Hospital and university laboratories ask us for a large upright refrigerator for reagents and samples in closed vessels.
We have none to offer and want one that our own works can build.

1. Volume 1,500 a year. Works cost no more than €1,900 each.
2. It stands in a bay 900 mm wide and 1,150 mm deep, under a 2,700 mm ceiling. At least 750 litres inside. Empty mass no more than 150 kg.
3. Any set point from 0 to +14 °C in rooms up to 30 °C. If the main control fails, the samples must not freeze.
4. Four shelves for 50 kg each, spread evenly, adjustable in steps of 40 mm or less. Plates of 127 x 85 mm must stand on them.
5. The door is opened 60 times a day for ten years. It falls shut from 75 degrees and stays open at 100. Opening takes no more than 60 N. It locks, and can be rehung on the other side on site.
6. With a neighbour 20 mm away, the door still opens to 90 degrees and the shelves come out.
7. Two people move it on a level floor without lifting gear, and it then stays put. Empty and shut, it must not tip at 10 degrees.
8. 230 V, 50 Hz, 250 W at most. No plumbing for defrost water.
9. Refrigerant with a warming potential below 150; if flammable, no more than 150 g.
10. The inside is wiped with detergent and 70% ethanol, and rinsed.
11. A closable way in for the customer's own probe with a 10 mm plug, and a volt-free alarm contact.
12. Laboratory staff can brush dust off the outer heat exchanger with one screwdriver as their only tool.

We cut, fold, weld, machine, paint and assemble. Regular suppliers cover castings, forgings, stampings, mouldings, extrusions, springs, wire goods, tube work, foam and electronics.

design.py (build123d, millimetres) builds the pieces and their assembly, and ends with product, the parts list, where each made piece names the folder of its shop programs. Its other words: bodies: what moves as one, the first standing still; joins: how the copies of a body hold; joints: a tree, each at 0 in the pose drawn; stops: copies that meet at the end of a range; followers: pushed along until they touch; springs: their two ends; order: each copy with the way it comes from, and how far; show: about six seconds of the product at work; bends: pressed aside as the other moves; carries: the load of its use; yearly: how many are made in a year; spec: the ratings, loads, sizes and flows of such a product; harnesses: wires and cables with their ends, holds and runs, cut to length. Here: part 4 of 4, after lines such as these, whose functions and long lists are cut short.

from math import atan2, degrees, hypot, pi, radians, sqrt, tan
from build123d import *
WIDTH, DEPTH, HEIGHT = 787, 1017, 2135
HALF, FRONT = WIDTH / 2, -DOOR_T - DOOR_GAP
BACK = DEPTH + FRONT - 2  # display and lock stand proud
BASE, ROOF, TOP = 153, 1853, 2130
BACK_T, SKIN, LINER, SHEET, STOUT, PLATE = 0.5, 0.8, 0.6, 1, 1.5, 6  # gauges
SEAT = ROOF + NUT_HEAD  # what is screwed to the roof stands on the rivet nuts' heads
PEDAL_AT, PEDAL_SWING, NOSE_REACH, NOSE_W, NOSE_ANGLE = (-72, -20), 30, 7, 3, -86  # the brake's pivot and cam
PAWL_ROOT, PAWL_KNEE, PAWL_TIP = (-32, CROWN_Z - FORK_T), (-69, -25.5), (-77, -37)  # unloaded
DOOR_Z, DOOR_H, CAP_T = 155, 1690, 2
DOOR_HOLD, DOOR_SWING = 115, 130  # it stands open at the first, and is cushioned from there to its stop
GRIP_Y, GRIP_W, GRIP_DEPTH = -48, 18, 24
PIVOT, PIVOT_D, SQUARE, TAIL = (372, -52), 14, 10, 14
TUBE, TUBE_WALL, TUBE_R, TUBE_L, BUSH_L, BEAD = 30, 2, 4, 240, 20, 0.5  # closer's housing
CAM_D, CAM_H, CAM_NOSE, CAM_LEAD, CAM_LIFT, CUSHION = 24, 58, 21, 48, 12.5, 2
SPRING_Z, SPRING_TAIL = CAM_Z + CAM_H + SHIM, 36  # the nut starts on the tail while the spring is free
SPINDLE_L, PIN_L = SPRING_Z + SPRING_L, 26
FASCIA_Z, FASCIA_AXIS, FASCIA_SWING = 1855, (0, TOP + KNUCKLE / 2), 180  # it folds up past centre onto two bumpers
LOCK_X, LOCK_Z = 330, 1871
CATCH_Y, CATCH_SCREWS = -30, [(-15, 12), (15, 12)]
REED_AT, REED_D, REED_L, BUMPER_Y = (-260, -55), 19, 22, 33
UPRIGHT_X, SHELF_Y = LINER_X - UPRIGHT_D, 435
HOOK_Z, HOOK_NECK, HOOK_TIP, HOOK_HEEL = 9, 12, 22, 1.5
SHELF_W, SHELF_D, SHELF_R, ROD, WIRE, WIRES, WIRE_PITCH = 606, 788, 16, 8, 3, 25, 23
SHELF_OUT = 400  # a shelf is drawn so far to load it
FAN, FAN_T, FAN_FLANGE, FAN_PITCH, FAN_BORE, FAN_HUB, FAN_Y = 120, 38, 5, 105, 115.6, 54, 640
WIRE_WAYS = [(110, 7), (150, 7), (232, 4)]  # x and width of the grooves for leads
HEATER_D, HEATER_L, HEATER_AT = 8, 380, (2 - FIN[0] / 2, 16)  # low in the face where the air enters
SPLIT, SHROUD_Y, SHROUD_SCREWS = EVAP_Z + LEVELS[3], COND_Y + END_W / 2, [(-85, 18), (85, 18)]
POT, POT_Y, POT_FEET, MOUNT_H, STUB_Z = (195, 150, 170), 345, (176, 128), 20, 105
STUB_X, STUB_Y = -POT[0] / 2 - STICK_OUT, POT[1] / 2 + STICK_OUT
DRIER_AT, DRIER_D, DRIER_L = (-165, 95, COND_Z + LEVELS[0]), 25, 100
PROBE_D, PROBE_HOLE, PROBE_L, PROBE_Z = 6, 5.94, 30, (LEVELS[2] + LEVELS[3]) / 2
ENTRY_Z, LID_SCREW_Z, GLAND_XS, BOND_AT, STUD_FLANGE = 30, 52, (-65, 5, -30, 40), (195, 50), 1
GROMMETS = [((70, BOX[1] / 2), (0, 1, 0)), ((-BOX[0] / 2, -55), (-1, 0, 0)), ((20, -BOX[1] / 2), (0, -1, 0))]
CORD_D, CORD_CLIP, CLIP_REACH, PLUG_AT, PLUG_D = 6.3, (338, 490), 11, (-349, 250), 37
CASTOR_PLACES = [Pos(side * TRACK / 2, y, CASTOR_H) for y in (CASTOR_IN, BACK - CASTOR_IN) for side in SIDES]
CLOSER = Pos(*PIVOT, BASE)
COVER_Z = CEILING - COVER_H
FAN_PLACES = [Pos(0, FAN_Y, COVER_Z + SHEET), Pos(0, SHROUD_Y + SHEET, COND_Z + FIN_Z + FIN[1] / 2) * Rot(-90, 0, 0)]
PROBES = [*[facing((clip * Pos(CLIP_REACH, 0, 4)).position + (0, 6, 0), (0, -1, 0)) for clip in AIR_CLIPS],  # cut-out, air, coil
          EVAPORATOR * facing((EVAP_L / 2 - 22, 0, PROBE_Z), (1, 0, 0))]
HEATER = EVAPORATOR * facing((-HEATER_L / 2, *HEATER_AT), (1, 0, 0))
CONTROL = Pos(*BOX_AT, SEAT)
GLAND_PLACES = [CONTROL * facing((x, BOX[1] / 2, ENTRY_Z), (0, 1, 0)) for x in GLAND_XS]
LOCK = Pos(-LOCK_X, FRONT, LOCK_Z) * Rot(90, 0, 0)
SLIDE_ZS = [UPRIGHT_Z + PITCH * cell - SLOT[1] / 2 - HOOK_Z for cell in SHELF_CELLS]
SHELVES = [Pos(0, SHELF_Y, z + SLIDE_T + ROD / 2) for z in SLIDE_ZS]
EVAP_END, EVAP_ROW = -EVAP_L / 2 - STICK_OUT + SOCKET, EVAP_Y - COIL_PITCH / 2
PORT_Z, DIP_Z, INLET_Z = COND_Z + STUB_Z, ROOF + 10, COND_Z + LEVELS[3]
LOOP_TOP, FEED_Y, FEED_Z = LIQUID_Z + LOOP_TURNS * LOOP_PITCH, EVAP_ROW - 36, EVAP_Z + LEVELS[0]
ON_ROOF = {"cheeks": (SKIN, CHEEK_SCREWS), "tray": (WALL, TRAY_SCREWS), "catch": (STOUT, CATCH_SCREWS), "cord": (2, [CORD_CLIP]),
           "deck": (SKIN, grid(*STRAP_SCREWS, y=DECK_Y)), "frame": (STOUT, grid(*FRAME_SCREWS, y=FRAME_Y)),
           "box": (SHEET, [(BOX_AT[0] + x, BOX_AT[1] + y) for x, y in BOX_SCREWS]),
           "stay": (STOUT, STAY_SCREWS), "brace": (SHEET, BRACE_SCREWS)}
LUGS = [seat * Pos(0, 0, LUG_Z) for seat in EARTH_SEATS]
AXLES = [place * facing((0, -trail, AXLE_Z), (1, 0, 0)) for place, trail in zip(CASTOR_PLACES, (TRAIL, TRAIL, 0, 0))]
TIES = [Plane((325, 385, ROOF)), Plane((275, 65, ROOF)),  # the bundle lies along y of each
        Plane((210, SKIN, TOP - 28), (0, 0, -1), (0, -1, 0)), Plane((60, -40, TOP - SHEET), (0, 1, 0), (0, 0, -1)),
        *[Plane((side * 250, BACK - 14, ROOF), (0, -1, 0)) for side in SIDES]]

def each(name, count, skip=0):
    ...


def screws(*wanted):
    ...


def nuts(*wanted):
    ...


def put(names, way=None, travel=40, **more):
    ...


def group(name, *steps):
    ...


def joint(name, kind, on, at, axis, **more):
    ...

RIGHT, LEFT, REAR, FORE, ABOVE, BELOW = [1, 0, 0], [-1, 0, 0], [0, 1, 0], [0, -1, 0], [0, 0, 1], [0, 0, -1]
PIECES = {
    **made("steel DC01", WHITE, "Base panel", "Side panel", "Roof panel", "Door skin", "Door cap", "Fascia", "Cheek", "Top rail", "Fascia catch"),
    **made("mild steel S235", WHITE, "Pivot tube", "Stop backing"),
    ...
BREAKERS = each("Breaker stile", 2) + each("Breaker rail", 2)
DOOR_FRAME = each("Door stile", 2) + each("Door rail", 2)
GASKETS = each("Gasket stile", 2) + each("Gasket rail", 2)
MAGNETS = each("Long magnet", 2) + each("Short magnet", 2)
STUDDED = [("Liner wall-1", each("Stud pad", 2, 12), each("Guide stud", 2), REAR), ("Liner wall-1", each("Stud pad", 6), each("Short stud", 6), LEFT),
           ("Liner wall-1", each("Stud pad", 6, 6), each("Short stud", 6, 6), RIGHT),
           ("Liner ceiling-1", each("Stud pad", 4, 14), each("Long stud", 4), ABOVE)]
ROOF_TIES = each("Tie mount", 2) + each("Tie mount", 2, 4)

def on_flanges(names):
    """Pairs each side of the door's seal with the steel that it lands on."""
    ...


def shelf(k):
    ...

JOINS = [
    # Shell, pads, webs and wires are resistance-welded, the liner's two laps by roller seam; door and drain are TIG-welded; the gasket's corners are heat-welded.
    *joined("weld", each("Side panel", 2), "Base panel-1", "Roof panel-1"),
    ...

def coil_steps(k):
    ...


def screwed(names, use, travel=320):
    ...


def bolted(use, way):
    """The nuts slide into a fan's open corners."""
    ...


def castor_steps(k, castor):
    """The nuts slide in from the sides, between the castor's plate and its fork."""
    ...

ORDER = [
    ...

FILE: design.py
    *[group(name, put(f"Liner {name}-1"), *[put(names, way) for sheet, *fitted, way in STUDDED if name in sheet for names in fitted])
      for name in ("wall", "ceiling")],
    group("liner", put("@wall"), put("Liner floor-1", BELOW), put("@ceiling", ABOVE), *[put(name, FORE) for name in BREAKERS]),
    put("@liner", REAR, DEPTH), put("Back panel-1", REAR), put("Drain sleeve-1", BELOW, 90), put("Port sleeve-1", ABOVE, 90),
    put("Cabinet foam-1", in_place="poured"),
    put(nuts(*ON_ROOF), ABOVE),

    put("Deck seal-1", ABOVE), put("Deck-1", ABOVE, 100), put("Drip pan-1", ABOVE, 180), *screwed("Condensate tray-1", "tray"),
    group("stay", put("Pipe stay-1"), put(nuts("clips")[:2], LEFT), put(nuts("clips")[2], RIGHT)), *screwed("@stay", "stay"),
    group("exchanger", put("Suction pipe-1"), put("Capillary-1", BELOW)),
    group("low side", *coil_steps(0), put("Defrost heater-1", FORE), put("Reducer-1", LEFT), put("@exchanger", LEFT, 20)),
    put("@low side", ABOVE, 320), put(each("Tapping screw", 4), ABOVE),
    group("condenser", *coil_steps(1), put("Liquid pipe-1", LEFT), put("Filter drier-1", REAR)),
    group("outer fan", put("Fan shroud-1"), put(["Fan frame-2", "Fan rotor-2"], REAR), *bolted("outer fan", FORE),
          put("Fan guard-1", REAR), *bolted("guard", REAR)),
    group("high side", put("Unit frame-1"), put(each("Mount nut", 4) + nuts("condenser", "shroud"), BELOW), *screwed("@condenser", "condenser"),
          put(["Compressor-1", *each("Compressor mount", 4), *each("Mount sleeve", 4)], ABOVE), put(each("Mount washer", 4), ABOVE),
          put(each("Mount screw", 4), ABOVE), *screwed("@outer fan", "shroud")),
    put("@high side", FORE, 500), put(screws("frame"), ABOVE), put("Process tube-1", [0, -1, 1]),
    group("hot loop", put("Discharge pipe-1"), *[put(clip, along="Discharge pipe-1") for clip in ("Small clip-2", "Small clip-1")]),
    put("@hot loop", path=[[-12, 0, 0], [0, 0, 25], [-400, 0, 0]]), put("Damping pad-1", LEFT),
    put("Suction lagging-1", in_place="opened"), put("Drain hose-1", in_place="threaded"), put("Hose clip-1", in_place="opened"),
    put(each("Large clip", 2), in_place="opened"), put(screws("clips")[:2], RIGHT, 15), put(screws("clips")[2], LEFT),
    put("Tapping screw-5", ABOVE), put("Probe-3", RIGHT, 30),
    put(each("Upright spacer", 6), RIGHT), put(each("Upright spacer", 6, 6), LEFT),
    put(each("Upright", 2), RIGHT, 18), put(each("Upright", 2, 2), LEFT, 18), put(each("Upright nut", 6), RIGHT), put(each("Upright nut", 6, 6), LEFT),
    put(each("Guide spacer", 2), FORE), put("Air guide-1", path=[[0, -10, 0], [0, 0, -60], [0, -DEPTH, 0]]), put(each("Knurled nut", 2), FORE),
    group("fan cover", put("Fan cover-1"), put(each("Standoff", 2, 5), BELOW), put("Light lens-1", ABOVE), put("Light board-1", ABOVE),
          put(each("Board screw", 2, 5), ABOVE), put(["Fan frame-1", "Fan rotor-1"], ABOVE), *bolted("inner fan", BELOW),
          put(each("P clip", 2), ABOVE), put(each("Probe", 2), FORE), put(nuts("probes")[0], LEFT), put(nuts("probes")[1], RIGHT),
          put(screws("probes"), ABOVE)),
    group("box", put("Control box-1"), put(each("Standoff", 5) + each("Earth stud", 3), BELOW), put(each("Earth nut", 3), ABOVE),
          put(["Earth stud-4", nuts("lid")[0]], REAR), put(["Earth nut-4", nuts("lid")[1]], FORE),
          put(each("Cable gland", 4), REAR), put(each("Gland nut", 4), FORE, 15),
          *[put(f"Grommet-{k + 1}", list(way)) for k, (_, way) in enumerate(GROMMETS)]),
    *screwed("@box", "box"), put("Power board-1", ABOVE, 70), put(each("Board screw", 5), ABOVE),
    put([*ROOF_TIES, "Earth nut-5"], ABOVE), put(each("Cover spacer", 4), BELOW), put("@fan cover", BELOW, 60), put(each("Cover nut", 4), BELOW),

    *screwed(each("Cheek", 2), "cheeks"), *screwed("Fascia catch-1", "catch"),
    group("rail", put("Top rail-1"), put(nuts("rail"), REAR, 20), put(each("Bumper", 2), ABOVE)),
    put("@rail", ABOVE, 60), put([*screws("rail"), "Tie mount-3"], FORE),
    group("display", put("Display board-1"), put("Screen-1", FORE), put("Display bezel-1", FORE), put("Display foil-1", FORE)),
    group("fascia", put("Fascia-1"), put("Fascia nut-1", ABOVE), put(["Door switch-1", "Tie mount-4"], BELOW), put("@display", FORE),
          put(each("Lock stiffener", 2), REAR), put("Blanking cap-1", FORE), put(["Lock barrel-1", "Lock plug-1"], FORE), put("Lock nut-1", REAR),
          *[put([f"Moving leaf-{k}", f"Fixed leaf-{k}"], ABOVE) for k in (1, 2)], put(screws("fascia"), ABOVE), put(nuts("fascia"), BELOW)),
    put("@fascia", path=[[0, 0, 0.5], [0, -100, 0]]), put(screws("hinges"), ABOVE), put(nuts("hinges"), BELOW), put("Fascia screw-1", BELOW),
    group("lid", put("Deck lid-1"), put("Lid seal-1", BELOW)),
    put("@lid", ABOVE, 100), *screwed("Deck cover-1", "deck"),
    group("brace", put("Rear brace-1"), put(nuts("rear"), FORE)), *screwed("@brace", "brace"), put(screws("rear"), REAR),
    *screwed("P clip-3", "cord"), put("Mains plug-1", ABOVE, 320),
    *[put(name, way) for k, way in enumerate([ABOVE, ABOVE, ABOVE, FORE, ABOVE], 1) for name in (f"Toothed washer-{k}", f"Earth nut-{k + 5}")],
    put("Control lid-1", ABOVE), put(screws("lid")[0], FORE, 12), put(screws("lid")[1], REAR, 12),

    put(["Drain stopper-1", "Port stopper-1"], ABOVE),
    *[put(f"{name} slide-{k}", path=[[-side * 4, 0, -10], [-side * 30, 0, 0]],
          turn={"at": [side * (UPRIGHT_X + 11), SHELF_Y, z + HOOK_Z + 16], "axis": [0, side, 0], "angle": 26})
      for name, side in (("Left", -1), ("Right", 1)) for k, z in enumerate(SLIDE_ZS, 1)],
    *[group(f"shelf {k + 1}", *[put(names, way) for names, way in zip(shelf(k), (None, ABOVE, ABOVE, ABOVE, BELOW))]) for k in range(4)],
    *[put(f"@shelf {k + 1}", FORE, DEPTH) for k in range(4)],

    put("Hinge plate-1", FORE), put(each("Plate screw", 3), FORE),
    group("inner door", put("Door panel-1"), *[put(name, REAR) for name in DOOR_FRAME]),
    *[group(f"seal {k}", put(GASKETS[k], REAR), put(MAGNETS[k], way, DOOR_H)) for k, way in enumerate([ABOVE, ABOVE, LEFT, LEFT])],
    group("gasket", put("@seal 0"), put("@seal 2", ABOVE), put("@seal 3", BELOW), put("@seal 1", RIGHT)),
    group("closer", put("Closer spindle-1"), put("Cross pin-1", FORE), *[put(name, ABOVE, TUBE_L) for name in ("Closer cam-1", "Pivot shim-1", "Closer spring-1")],
          put("Pivot washer-1", ABOVE), put("Pivot nut-1", ABOVE), put("Pivot bush-1", BELOW, 50)),
    *[group(f"cap {k}", put(f"Door cap-{k}"), put(f"Pivot tube-{k}", way), put(f"Stop backing-{k}", way)) for k, way in ((1, ABOVE), (2, BELOW))],
    group("door", put("Door skin-1"), put("@cap 1", BELOW, 260), put("@cap 2", ABOVE, 260), put("Door grip-1", path=[[12, 0, 0], [0, 60, 0]]),
          put(["Lock keeper-1", "Door magnet-2"], ABOVE), put(["Lock keeper-2", "Door magnet-1"], BELOW), put("@inner door", REAR),
          put("Door foam-1", in_place="poured"), put("@gasket", REAR), put("Pivot bush-2", ABOVE), put("@closer", BELOW, 260), put("Stop screw-1", BELOW),
          put("Pivot shim-2", ABOVE), put("Pivot shim-3", ABOVE)),
    group("upper hinge", put("Upper bracket-1"), put("Upper pin-1", BELOW), put("Pivot washer-3", ABOVE), put("Pivot nut-3", ABOVE)),
    put("@door", FORE, 150), put("@upper hinge", path=[[0, 0, 100], [-20, 0, 0], [0, 120, 0], [0, 0, 250]]),
    put(each("Upper screw", 2), path=[[0, 0, 100], [0, 40, 0], [0, 0, 250]]), put("Lower bracket-1", path=[[0, 0, -PLATE - TAIL], [0, -150, 0]]),
    put(each("Lower screw", 3), FORE, 20), put("Pivot washer-2", BELOW, 20), put("Pivot nut-2", BELOW, 20),
    put("Lock tongue-1", path=[[0, 1.9, 0], [0, 0, 60], [0, 110, 0], [0, 0, 250]]),
    *[put(name, path=[[0, 110, 0], [0, 0, 300]]) for name in ("Tongue washer-1", "Tongue screw-1")],
    *[group(f"channel {k}", put(f"Castor channel-{k}"), put([f"Castor web-{k}", f"Castor web-{k + 2}"], ABOVE),
            *castor_steps(k, [f"Swivel plate-{k}", f"Swivel fork-{k}", f"Brake pedal-{k}", f"Brake pawl-{k}", f"Front wheel-{k}"]),
            *castor_steps(k + 2, [f"Fixed fork-{k}", f"Rear wheel-{k}"])) for k in (1, 2)],

    put(each("Castor sleeve", 8), BELOW), put("@channel 1", BELOW), put("@channel 2", BELOW), put(each("Channel bolt", 8), BELOW, 60),
]


def socket(board, ref, **more):
    return {"board": f"{board} board-1", "ref": ref, **more}


def lead(copy, at, out):
    return {"on": copy, "by": "lead", "at": list(at), "out": out}


def tie(k):
    return {"tie": f"Tie mount-{k}", "at": list(TIES[k - 1].offset(7.5).origin), "along": list(TIES[k - 1].y_dir)}


def lug(copy, k, out):
    return {"on": copy, "by": "ring M4", "at": list(LUGS[k].position), "out": out, "row": list(Plane(LUGS[k]).z_dir)}


def multicore(start, end, cores, first=1):
    """A sheathed control cable. Its cores lie on the pins in turn: from pin first at its start, from pin 1 at its end."""
    return {"kind": f"{len(cores)}x0.14 cable", "d": MULTICORE_D[len(cores)], "from": start, "to": end,
            "cores": [[net, str(first + k), str(1 + k), colour, amps] for k, ((net, amps), colour) in enumerate(zip(cores, CORE_COLOURS))]}


def mains(name, k, ref, live, far, run, after="Mains plug-1", **holds):
    """A three-core cable through a gland: live and neutral end in a terminal block, earth on a stud of its own."""
    x, y, z = GLAND_PLACES[k].position
    nets = [(live, "L", "brown", "board.1"), ("N", "N", "blue", "board.2"), ("PE", "PE", "green-yellow", "earth.1")]
    earth = lug(f"Earth stud-{k + 1}", k, REAR)
    return {"name": name, "after": after,
            "ends": {"far": far, "strip": {"by": "strip", "at": [x, y - 16, z], "along": FORE}, "board": socket("Power", ref, out=REAR), "earth": earth},
            "holds": {"gland": {"by": f"Cable gland-{k + 1}", "at": [x, y + 7, z], "along": REAR}, **holds},
            "runs": [["far", *run, "gland", 23, "strip"], ["strip", 65, "board"], ["strip", 70, "earth"]],
            "cables": [{"kind": "3x1 mains cable", "d": CORD_D, "from": "far", "to": "strip",
                        "cores": [[net, pin, pin, colour, 2 * (net != "PE")] for net, pin, colour, _ in nets]}],
            "wires": [[net, f"strip.{pin}", end, f"1 mm2 {colour}", 2 * (net != "PE")] for net, pin, colour, end in nets]}


# Wiring; the power board's alarm contact and the fourth gland are left for the user's own cable
CORD_X, CORD_Z, (HEATER_WAY, AIR_WAY, COIL_WAY) = CORD_CLIP[0] + CLIP_REACH, SEAT + 4, [x for x, _ in WIRE_WAYS]
PROBE_ENDS = [(place * Pos(0, 0, PROBE_L)).position for place in PROBES]
BUSHINGS = [list((CONTROL * Pos(*at, ENTRY_Z)).position) for at, _ in GROMMETS]
CEILING_PLUG = {"on": "Fan cover-1", "by": "JST SM 8", "at": [-20, 525, COVER_Z + 4.5], "row": REAR}
MULTICORE_D = {2: 3.5, 5: 4.2, 8: 4.9}
CORE_COLOURS = ["white", "brown", "green", "yellow", "grey", "pink", "blue", "red"]  # DIN 47100
SENSOR_CORES = {net: [(net, 0), ("GND", 0)] for net in ("AIR", "LIMIT", "COIL", "DOOR")}
CEILING_WIRES = [("+12V", "fan.1", "AWG24 red", 0.55), ("FAN1", "fan.2", "AWG24 black", 0.55), ("+12V", "light.1", "AWG24 orange", 0.12),
                 ("LIGHT", "light.2", "AWG24 grey", 0.12)]
CEILING_CORES = [(net, amps) for net, *_, amps in CEILING_WIRES] + SENSOR_CORES["AIR"] + SENSOR_CORES["LIMIT"]
HARNESSES = [
    mains("Compressor cable", 0, "J2", "COMP", {"on": "Compressor-1", "by": "screw", "at": [POT[0] / 2 + 18, POT_Y + 30, PORT_Z + 5], "out": REAR},
          [220, [150, 430, 1930]]),
    mains("Mains cord", 1, "J1", "L", {"on": "Mains plug-1", "by": "mould", "at": [*PLUG_AT, ROOF + PLUG_D / 2], "out": REAR},
          [745, [-358, 400, CORD_Z], [-CORD_X, 900, CORD_Z], "left", 1450, [-150, BACK + 8, ROOF - 60], [0, BACK + 8, 1200], [150, BACK + 8, ROOF - 60],
           "right", 495, [CORD_X - 10, 890, CORD_Z], "clip", 195],
          left=tie(5), right=tie(6), clip={"by": "P clip-3", "at": [CORD_X, CORD_CLIP[1], CORD_Z], "along": REAR}),
    mains("Heater cable", 2, "J8", "HEAT", lead("Defrost heater-1", HEATER.position + (HEATER_L - 10, -HEATER_D / 2, 0), FORE),
          [270, [170, 670, 1945], [HEATER_WAY, 590, SPLIT], "groove", 355, [HEATER_WAY, 495, SPLIT], [215, 400, 1910]], after="Tie mount-1",
          groove={"by": "glue", "on": "Deck-1", "at": [HEATER_WAY, 550, SPLIT], "along": REAR}),
    {"name": "Cabinet earth", "after": "Mains plug-1", "ends": {"box": lug("Earth stud-4", 3, RIGHT), "roof": lug("Bond stud-1", 4, RIGHT)},
     "runs": [["box", 85, "roof"]], "wires": [["PE", "box.1", "roof.1", "1 mm2 green-yellow"]]},
    {"name": "Ceiling", "after": screws("probes")[0],
     "ends": {"plug": {**CEILING_PLUG, "out": RIGHT}, "light": socket("Light", "J1"),
              "fan": lead("Fan frame-1", (30, FAN_Y - 56, COVER_Z + SHEET + FAN_T), ABOVE),
              "limit": lead("Probe-1", PROBE_ENDS[0], FORE), "air": lead("Probe-2", PROBE_ENDS[1], FORE)},
     "holds": {"tape": {"by": "tape", "on": "Fan cover-1", "at": [35, 525, COVER_Z + 4], "along": RIGHT},
               "shaft": {"at": [45, 575, 1810], "along": ABOVE}},
     "runs": [["plug", 45, "tape"], ["tape", 105, [90, 520, 1760], "light"], ["tape", 125, [62, 545, 1760], [45, 574, 1768], "shaft"],
              ["shaft", 70, [38, 582, 1835], "fan"], ["shaft", 135, [44, 600, 1835], "air"], ["shaft", 170, [20, 600, 1840], "limit"]],
     "wires": [[net, f"plug.{k}", *rest] for k, (net, *rest) in enumerate(CEILING_WIRES, 1)],
     "cables": [multicore("plug", "air", SENSOR_CORES["AIR"], 5), multicore("plug", "limit", SENSOR_CORES["LIMIT"], 7)]},
    {"name": "Cold side", "after": "Tie mount-1",  # a loop in the fan cover lets the cover down until its plug can be parted
     "ends": {"board": socket("Power", "J3", fitted_in_place=True), "coil": lead("Probe-3", PROBE_ENDS[2], RIGHT),
              "plug": {**CEILING_PLUG, "out": LEFT, "mates": "Ceiling.plug"}},
     "holds": {"tie": tie(1), "fork": {"at": [260, 450, 2000], "along": [1, -1, -2]},
               "tape": {"by": "tape", "on": "Deck-1", "at": [0, 567.5, 1960], "along": [1, 0, 1]},
               "shaft": {"by": "tape", "on": "Deck-1", "at": [-35, 572, 1810], "along": ABOVE}},
     "runs": [["board", 193, BUSHINGS[0], "tie", 190, "fork", 405, [AIR_WAY, 510, SPLIT], [AIR_WAY, 567, SPLIT], "tape", 160, [-30, 574, 1880], "shaft"],
              ["shaft", 450, [-40, 574, 1768], [-90, 570, 1758], [-190, 575, 1758], [-220, 550, 1758], [-190, 525, 1758], "plug"],
              ["fork", 380, [COIL_WAY, 510, SPLIT], [COIL_WAY, 705, SPLIT], "coil"]],
     "cables": [multicore("board", "plug", CEILING_CORES), multicore("board", "coil", SENSOR_CORES["COIL"], 9)]},
    {"name": "Condenser fan", "after": "Tie mount-1",
     "ends": {"board": socket("Power", "J4"), "fan": lead("Fan frame-2", (FAN_PLACES[1] * Pos(FAN / 2 - 0.2, 0, FAN_T / 2)).position, RIGHT)},
     "runs": [["board", 165, BUSHINGS[1], "fan"]],
     "wires": [["+12V", "board.1", "fan.1", "AWG24 red", 0.55], ["FAN2", "board.2", "fan.2", "AWG24 black", 0.55]]},
    {"name": "Display", "after": "Fascia screw-1",  # crosses the fascia's hinge along its axis
     "ends": {"board": socket("Power", "J5", fitted_in_place=True), "display": socket("Display", "J1")},
     "holds": {"roof": tie(2), "rail": tie(3), "fascia": tie(4)},
     "runs": [["board", 100, BUSHINGS[2], "roof", 320, [270, -10, 2040], "rail", 180, "fascia", 220, "display"]],
     "cables": [multicore("board", "display", [(net, 0.05) for net in ("+5V", "GND", "SDA", "SCL", "DOOR")])]},
    {"name": "Door switch", "after": "Blanking cap-1",
     "ends": {"display": socket("Display", "J2"), "reed": lead("Door switch-1", (*REED_AT, FASCIA_Z + REED_L), ABOVE)},
     "holds": {"tape": {"by": "tape", "on": "Fascia-1", "at": [REED_AT[0] / 2, CATCH_Y - 10, FASCIA_Z + 3.5], "along": RIGHT}},
     "runs": [["display", 210, "tape", 160, "reed"]],
     "cables": [multicore("display", "reed", SENSOR_CORES["DOOR"])]},
]

OPEN = {"lock": 90, "door": DOOR_HOLD}
GRIP_AT, SHELF_EDGE = [6 - HALF, GRIP_Y, 1100], SHELVES[2].position + (WIRE_PITCH / 2, (ROD - SHELF_D) / 2, 0)
CLOSING = ["Closer spring-1", ["Closer cam-1", "Cross pin-1"], *on_flanges(MAGNETS)]
BRAKING = ["Brake pawl-1", ["Brake pawl-1", "Brake pedal-1"], ["Brake pawl-1", "Front wheel-1"]]
RUNNERS = [["Shelf frame-3", "Left slide-3"], ["Shelf frame-3", "Right slide-3"]]


def act(name, moves, grip, at, by, *curve):
    return {"act": name, "joint": moves, "from": curve[0][0], "to": curve[-1][0], "grip": grip, "at": list(at), "hold": "Base panel-1",
            "by": by, "curve": curve, "source": "worked"}


ACTS = [
    act("set castor brake", "brake pedal 1", "Brake pedal-1", CASTOR_PLACES[0].position + (0, PEDAL_AT[0] - 34, PEDAL_AT[1] - 9),
        BRAKING, [0, 2], [7, 8], [10, 47], [14, 60], [20, 41], [PEDAL_SWING, -5]),
    act("unlock", "lock", "Lock plug-1", LOCK.position, ["wafers of the bought lock"], [0, 0], [5, 120], [85, 80], [90, 200]),
    act("door", "door", "Door skin-1", GRIP_AT, CLOSING, [0, 0], [0.2, 45], [2, 9], [90, 13], [98, 3], [DOOR_HOLD, 3]),
    act("drawer", "shelf 3", "Shelf frame-3", SHELF_EDGE, RUNNERS, [0, 0], [1, 10], [5, 8], [SHELF_OUT, 8]),
    act("push shelf home", "shelf 3", "Shelf frame-3", SHELF_EDGE, RUNNERS, [SHELF_OUT, 0], [SHELF_OUT - 1, 10], [SHELF_OUT - 5, 8], [0, 8]),
    act("let door swing shut", "door", "Door skin-1", GRIP_AT, CLOSING, [DOOR_HOLD, 3], [98, 3], [90, -5], [2, -4], [0, -42]),
    act("raise fascia to clean the condenser", "fascia", "Fascia-1", [-LOCK_X - 30, FRONT, FASCIA_Z + 2 * SHEET], ["weight"],
        [0, 6], [70, 17], [158, 0], [FASCIA_SWING, -6]),
]

product = {
    "name": "Upright laboratory refrigerator 871 L",
    "yearly": 1500,
    "pieces": PIECES,
    "bodies": {
        "cabinet": ["Base panel-1"],
        "door": ["Door skin-1", "Door grip-1", "Door panel-1", "Door foam-1", "Stop screw-1", *each("Pivot shim", 2, 1), *DOOR_FRAME, *GASKETS, *MAGNETS,
                 *[copy for name in ("Door cap", "Pivot tube", "Stop backing", "Lock keeper", "Door magnet", "Pivot bush") for copy in each(name, 2)]],
        "closer": ["Closer cam-1", "Pivot shim-1"],
        "fascia": ["Fascia-1", "Fascia nut-1", "Display bezel-1", "Display board-1", "Screen-1", "Display foil-1", "Door switch-1", "Lock barrel-1",
                   "Lock nut-1", *each("Lock stiffener", 2), "Blanking cap-1", "Tie mount-4", *each("Moving leaf", 2), *screws("fascia"), *nuts("fascia")],
        "fascia screw": ["Fascia screw-1"],
        "lock": ["Lock plug-1", "Lock tongue-1", "Tongue washer-1", "Tongue screw-1"],
        **{f"shelf {k + 1}": sum(shelf(k), []) for k in range(4)},
        **{f"{name.lower()} {k}": [f"{name}-{k}"] for name in ("Swivel fork", "Brake pedal", "Brake pawl", "Front wheel", "Rear wheel", "Fan rotor") for k in (1, 2)},
    },
    "joins": JOINS,
    "joints": [
        joint("door", "hinge", "cabinet", CLOSER.position, ABOVE, range=[0, DOOR_SWING], after={"lock": 90}),
        joint("closer", "slide", "door", CLOSER.position, ABOVE, range=[0, CAM_LIFT + CUSHION]),
        joint("fascia", "hinge", "cabinet", (0, *FASCIA_AXIS), LEFT, range=[0, FASCIA_SWING], after={**OPEN, "fascia screw": 3240}),
        joint("fascia screw", "screw", "fascia", (0, CATCH_Y, SEAT), BELOW, pitch=0.7, range=[0, 3240], comes_out=True, after=OPEN),
        joint("lock", "hinge", "fascia", LOCK.position, REAR, range=[0, 90], holds_by=["Lock barrel-1", "Lock plug-1"]),
        *[joint(f"shelf {k + 1}", "slide", "cabinet", place.position, FORE, range=[0, SHELF_D], comes_out=True, after=OPEN) for k, place in enumerate(SHELVES)],
        *[entry for k, place in enumerate(CASTOR_PLACES[:2], 1) for entry in (
            joint(f"swivel fork {k}", "hinge", "cabinet", place.position, ABOVE),
            joint(f"front wheel {k}", "hinge", f"swivel fork {k}", AXLES[k - 1].position, RIGHT),
            joint(f"brake pedal {k}", "hinge", f"swivel fork {k}", place.position + (0, *PEDAL_AT), RIGHT, range=[0, PEDAL_SWING],
                  holds_by=[f"Brake pawl-{k}", f"Brake pedal-{k}"]),
            joint(f"brake pawl {k}", "hinge", f"swivel fork {k}", place.position + (0, *PAWL_ROOT), RIGHT, range=[0, 4], flexes=f"Brake pawl-{k}"),
            joint(f"rear wheel {k}", "hinge", "cabinet", AXLES[k + 1].position, RIGHT))],
        *[joint(f"fan rotor {k + 1}", "hinge", "cabinet", FAN_PLACES[k].position, axis) for k, axis in enumerate([ABOVE, REAR])],
    ],
    "stops": [{"joint": "door", "at": 0, "between": ["Gasket rail-1", "Breaker rail-1"]},  # the gasket lands all round
              {"joint": "door", "at": DOOR_SWING, "between": ["Stop screw-1", "Lower bracket-1"]},
              {"joint": "fascia", "at": 0, "between": ["Fascia-1", "Fascia catch-1"]},
              {"joint": "fascia", "at": FASCIA_SWING, "between": ["Fascia-1", "Bumper-1"]},
              *[{"joint": f"brake pedal {k}", "at": at, "between": [f"Brake pedal-{k}", f"Swivel fork-{k}"]} for k in (1, 2) for at in (0, PEDAL_SWING)],
              *[{"joint": f"shelf {k}", "at": 0, "between": [f"Shelf frame-{k}", f"Left slide-{k}"]} for k in (1, 2, 3, 4)]],
    "bends": on_flanges(GASKETS),
    "followers": [{"joint": "closer", "between": ["Closer cam-1", "Cross pin-1"], "toward": -1},
                  *[{"joint": f"brake pawl {k}", "between": [f"Brake pawl-{k}", f"Brake pedal-{k}"], "toward": -1} for k in (1, 2)]],
    "springs": [{"copy": "Closer spring-1", "from": ["closer", [*PIVOT, BASE + SPRING_Z]], "to": ["cabinet", [*PIVOT, BASE + SPINDLE_L]]}],
    "order": ORDER,
    "harnesses": HARNESSES,
    "show": [{"move": {"lock": 90}, "seconds": 0.5}, {"move": {"door": DOOR_HOLD}, "seconds": 1.6}, {"light": True, "seconds": 0.5},
             {"move": {"shelf 3": SHELF_OUT}, "seconds": 1}, {"move": {"shelf 3": 0}, "seconds": 1}, {"move": {"door": 0}, "seconds": 1.4},
             {"move": {"fan rotor 1": 720, "fan rotor 2": 720}, "seconds": 0.5, "steady": True}],
    "carries": [{"on": shelf(k)[2], "newtons": 590} for k in range(4)],
    "spec": {"size": [WIDTH, DEPTH, HEIGHT], "grams": 145000, "volts": 230, "watts": 220, "hot": {"Defrost heater-1": 150},
             "range_c": [-2, 16], "meets": ["water", "ethanol"],
             "wetted": ["Liner floor-1", "Liner wall-1", "Door panel-1", "Drain sleeve-1", "Drain stopper-1"], "acts": ACTS,
             "loads": [{"in": copy, "bar": 25} for copy in ("Discharge pipe-1", "Condenser hairpin-1")],
             "flows": [{"of": "R290", "bar": 15, "in": [STUB_X, POT_Y, PORT_Z], "out": DRIER_AT, "bore": 5},
                       {"of": "R290", "bar": 3, "in": [0, EVAP_ROW, FEED_Z], "out": [0, POT_Y + STUB_Y, PORT_Z], "bore": 5}]},
}
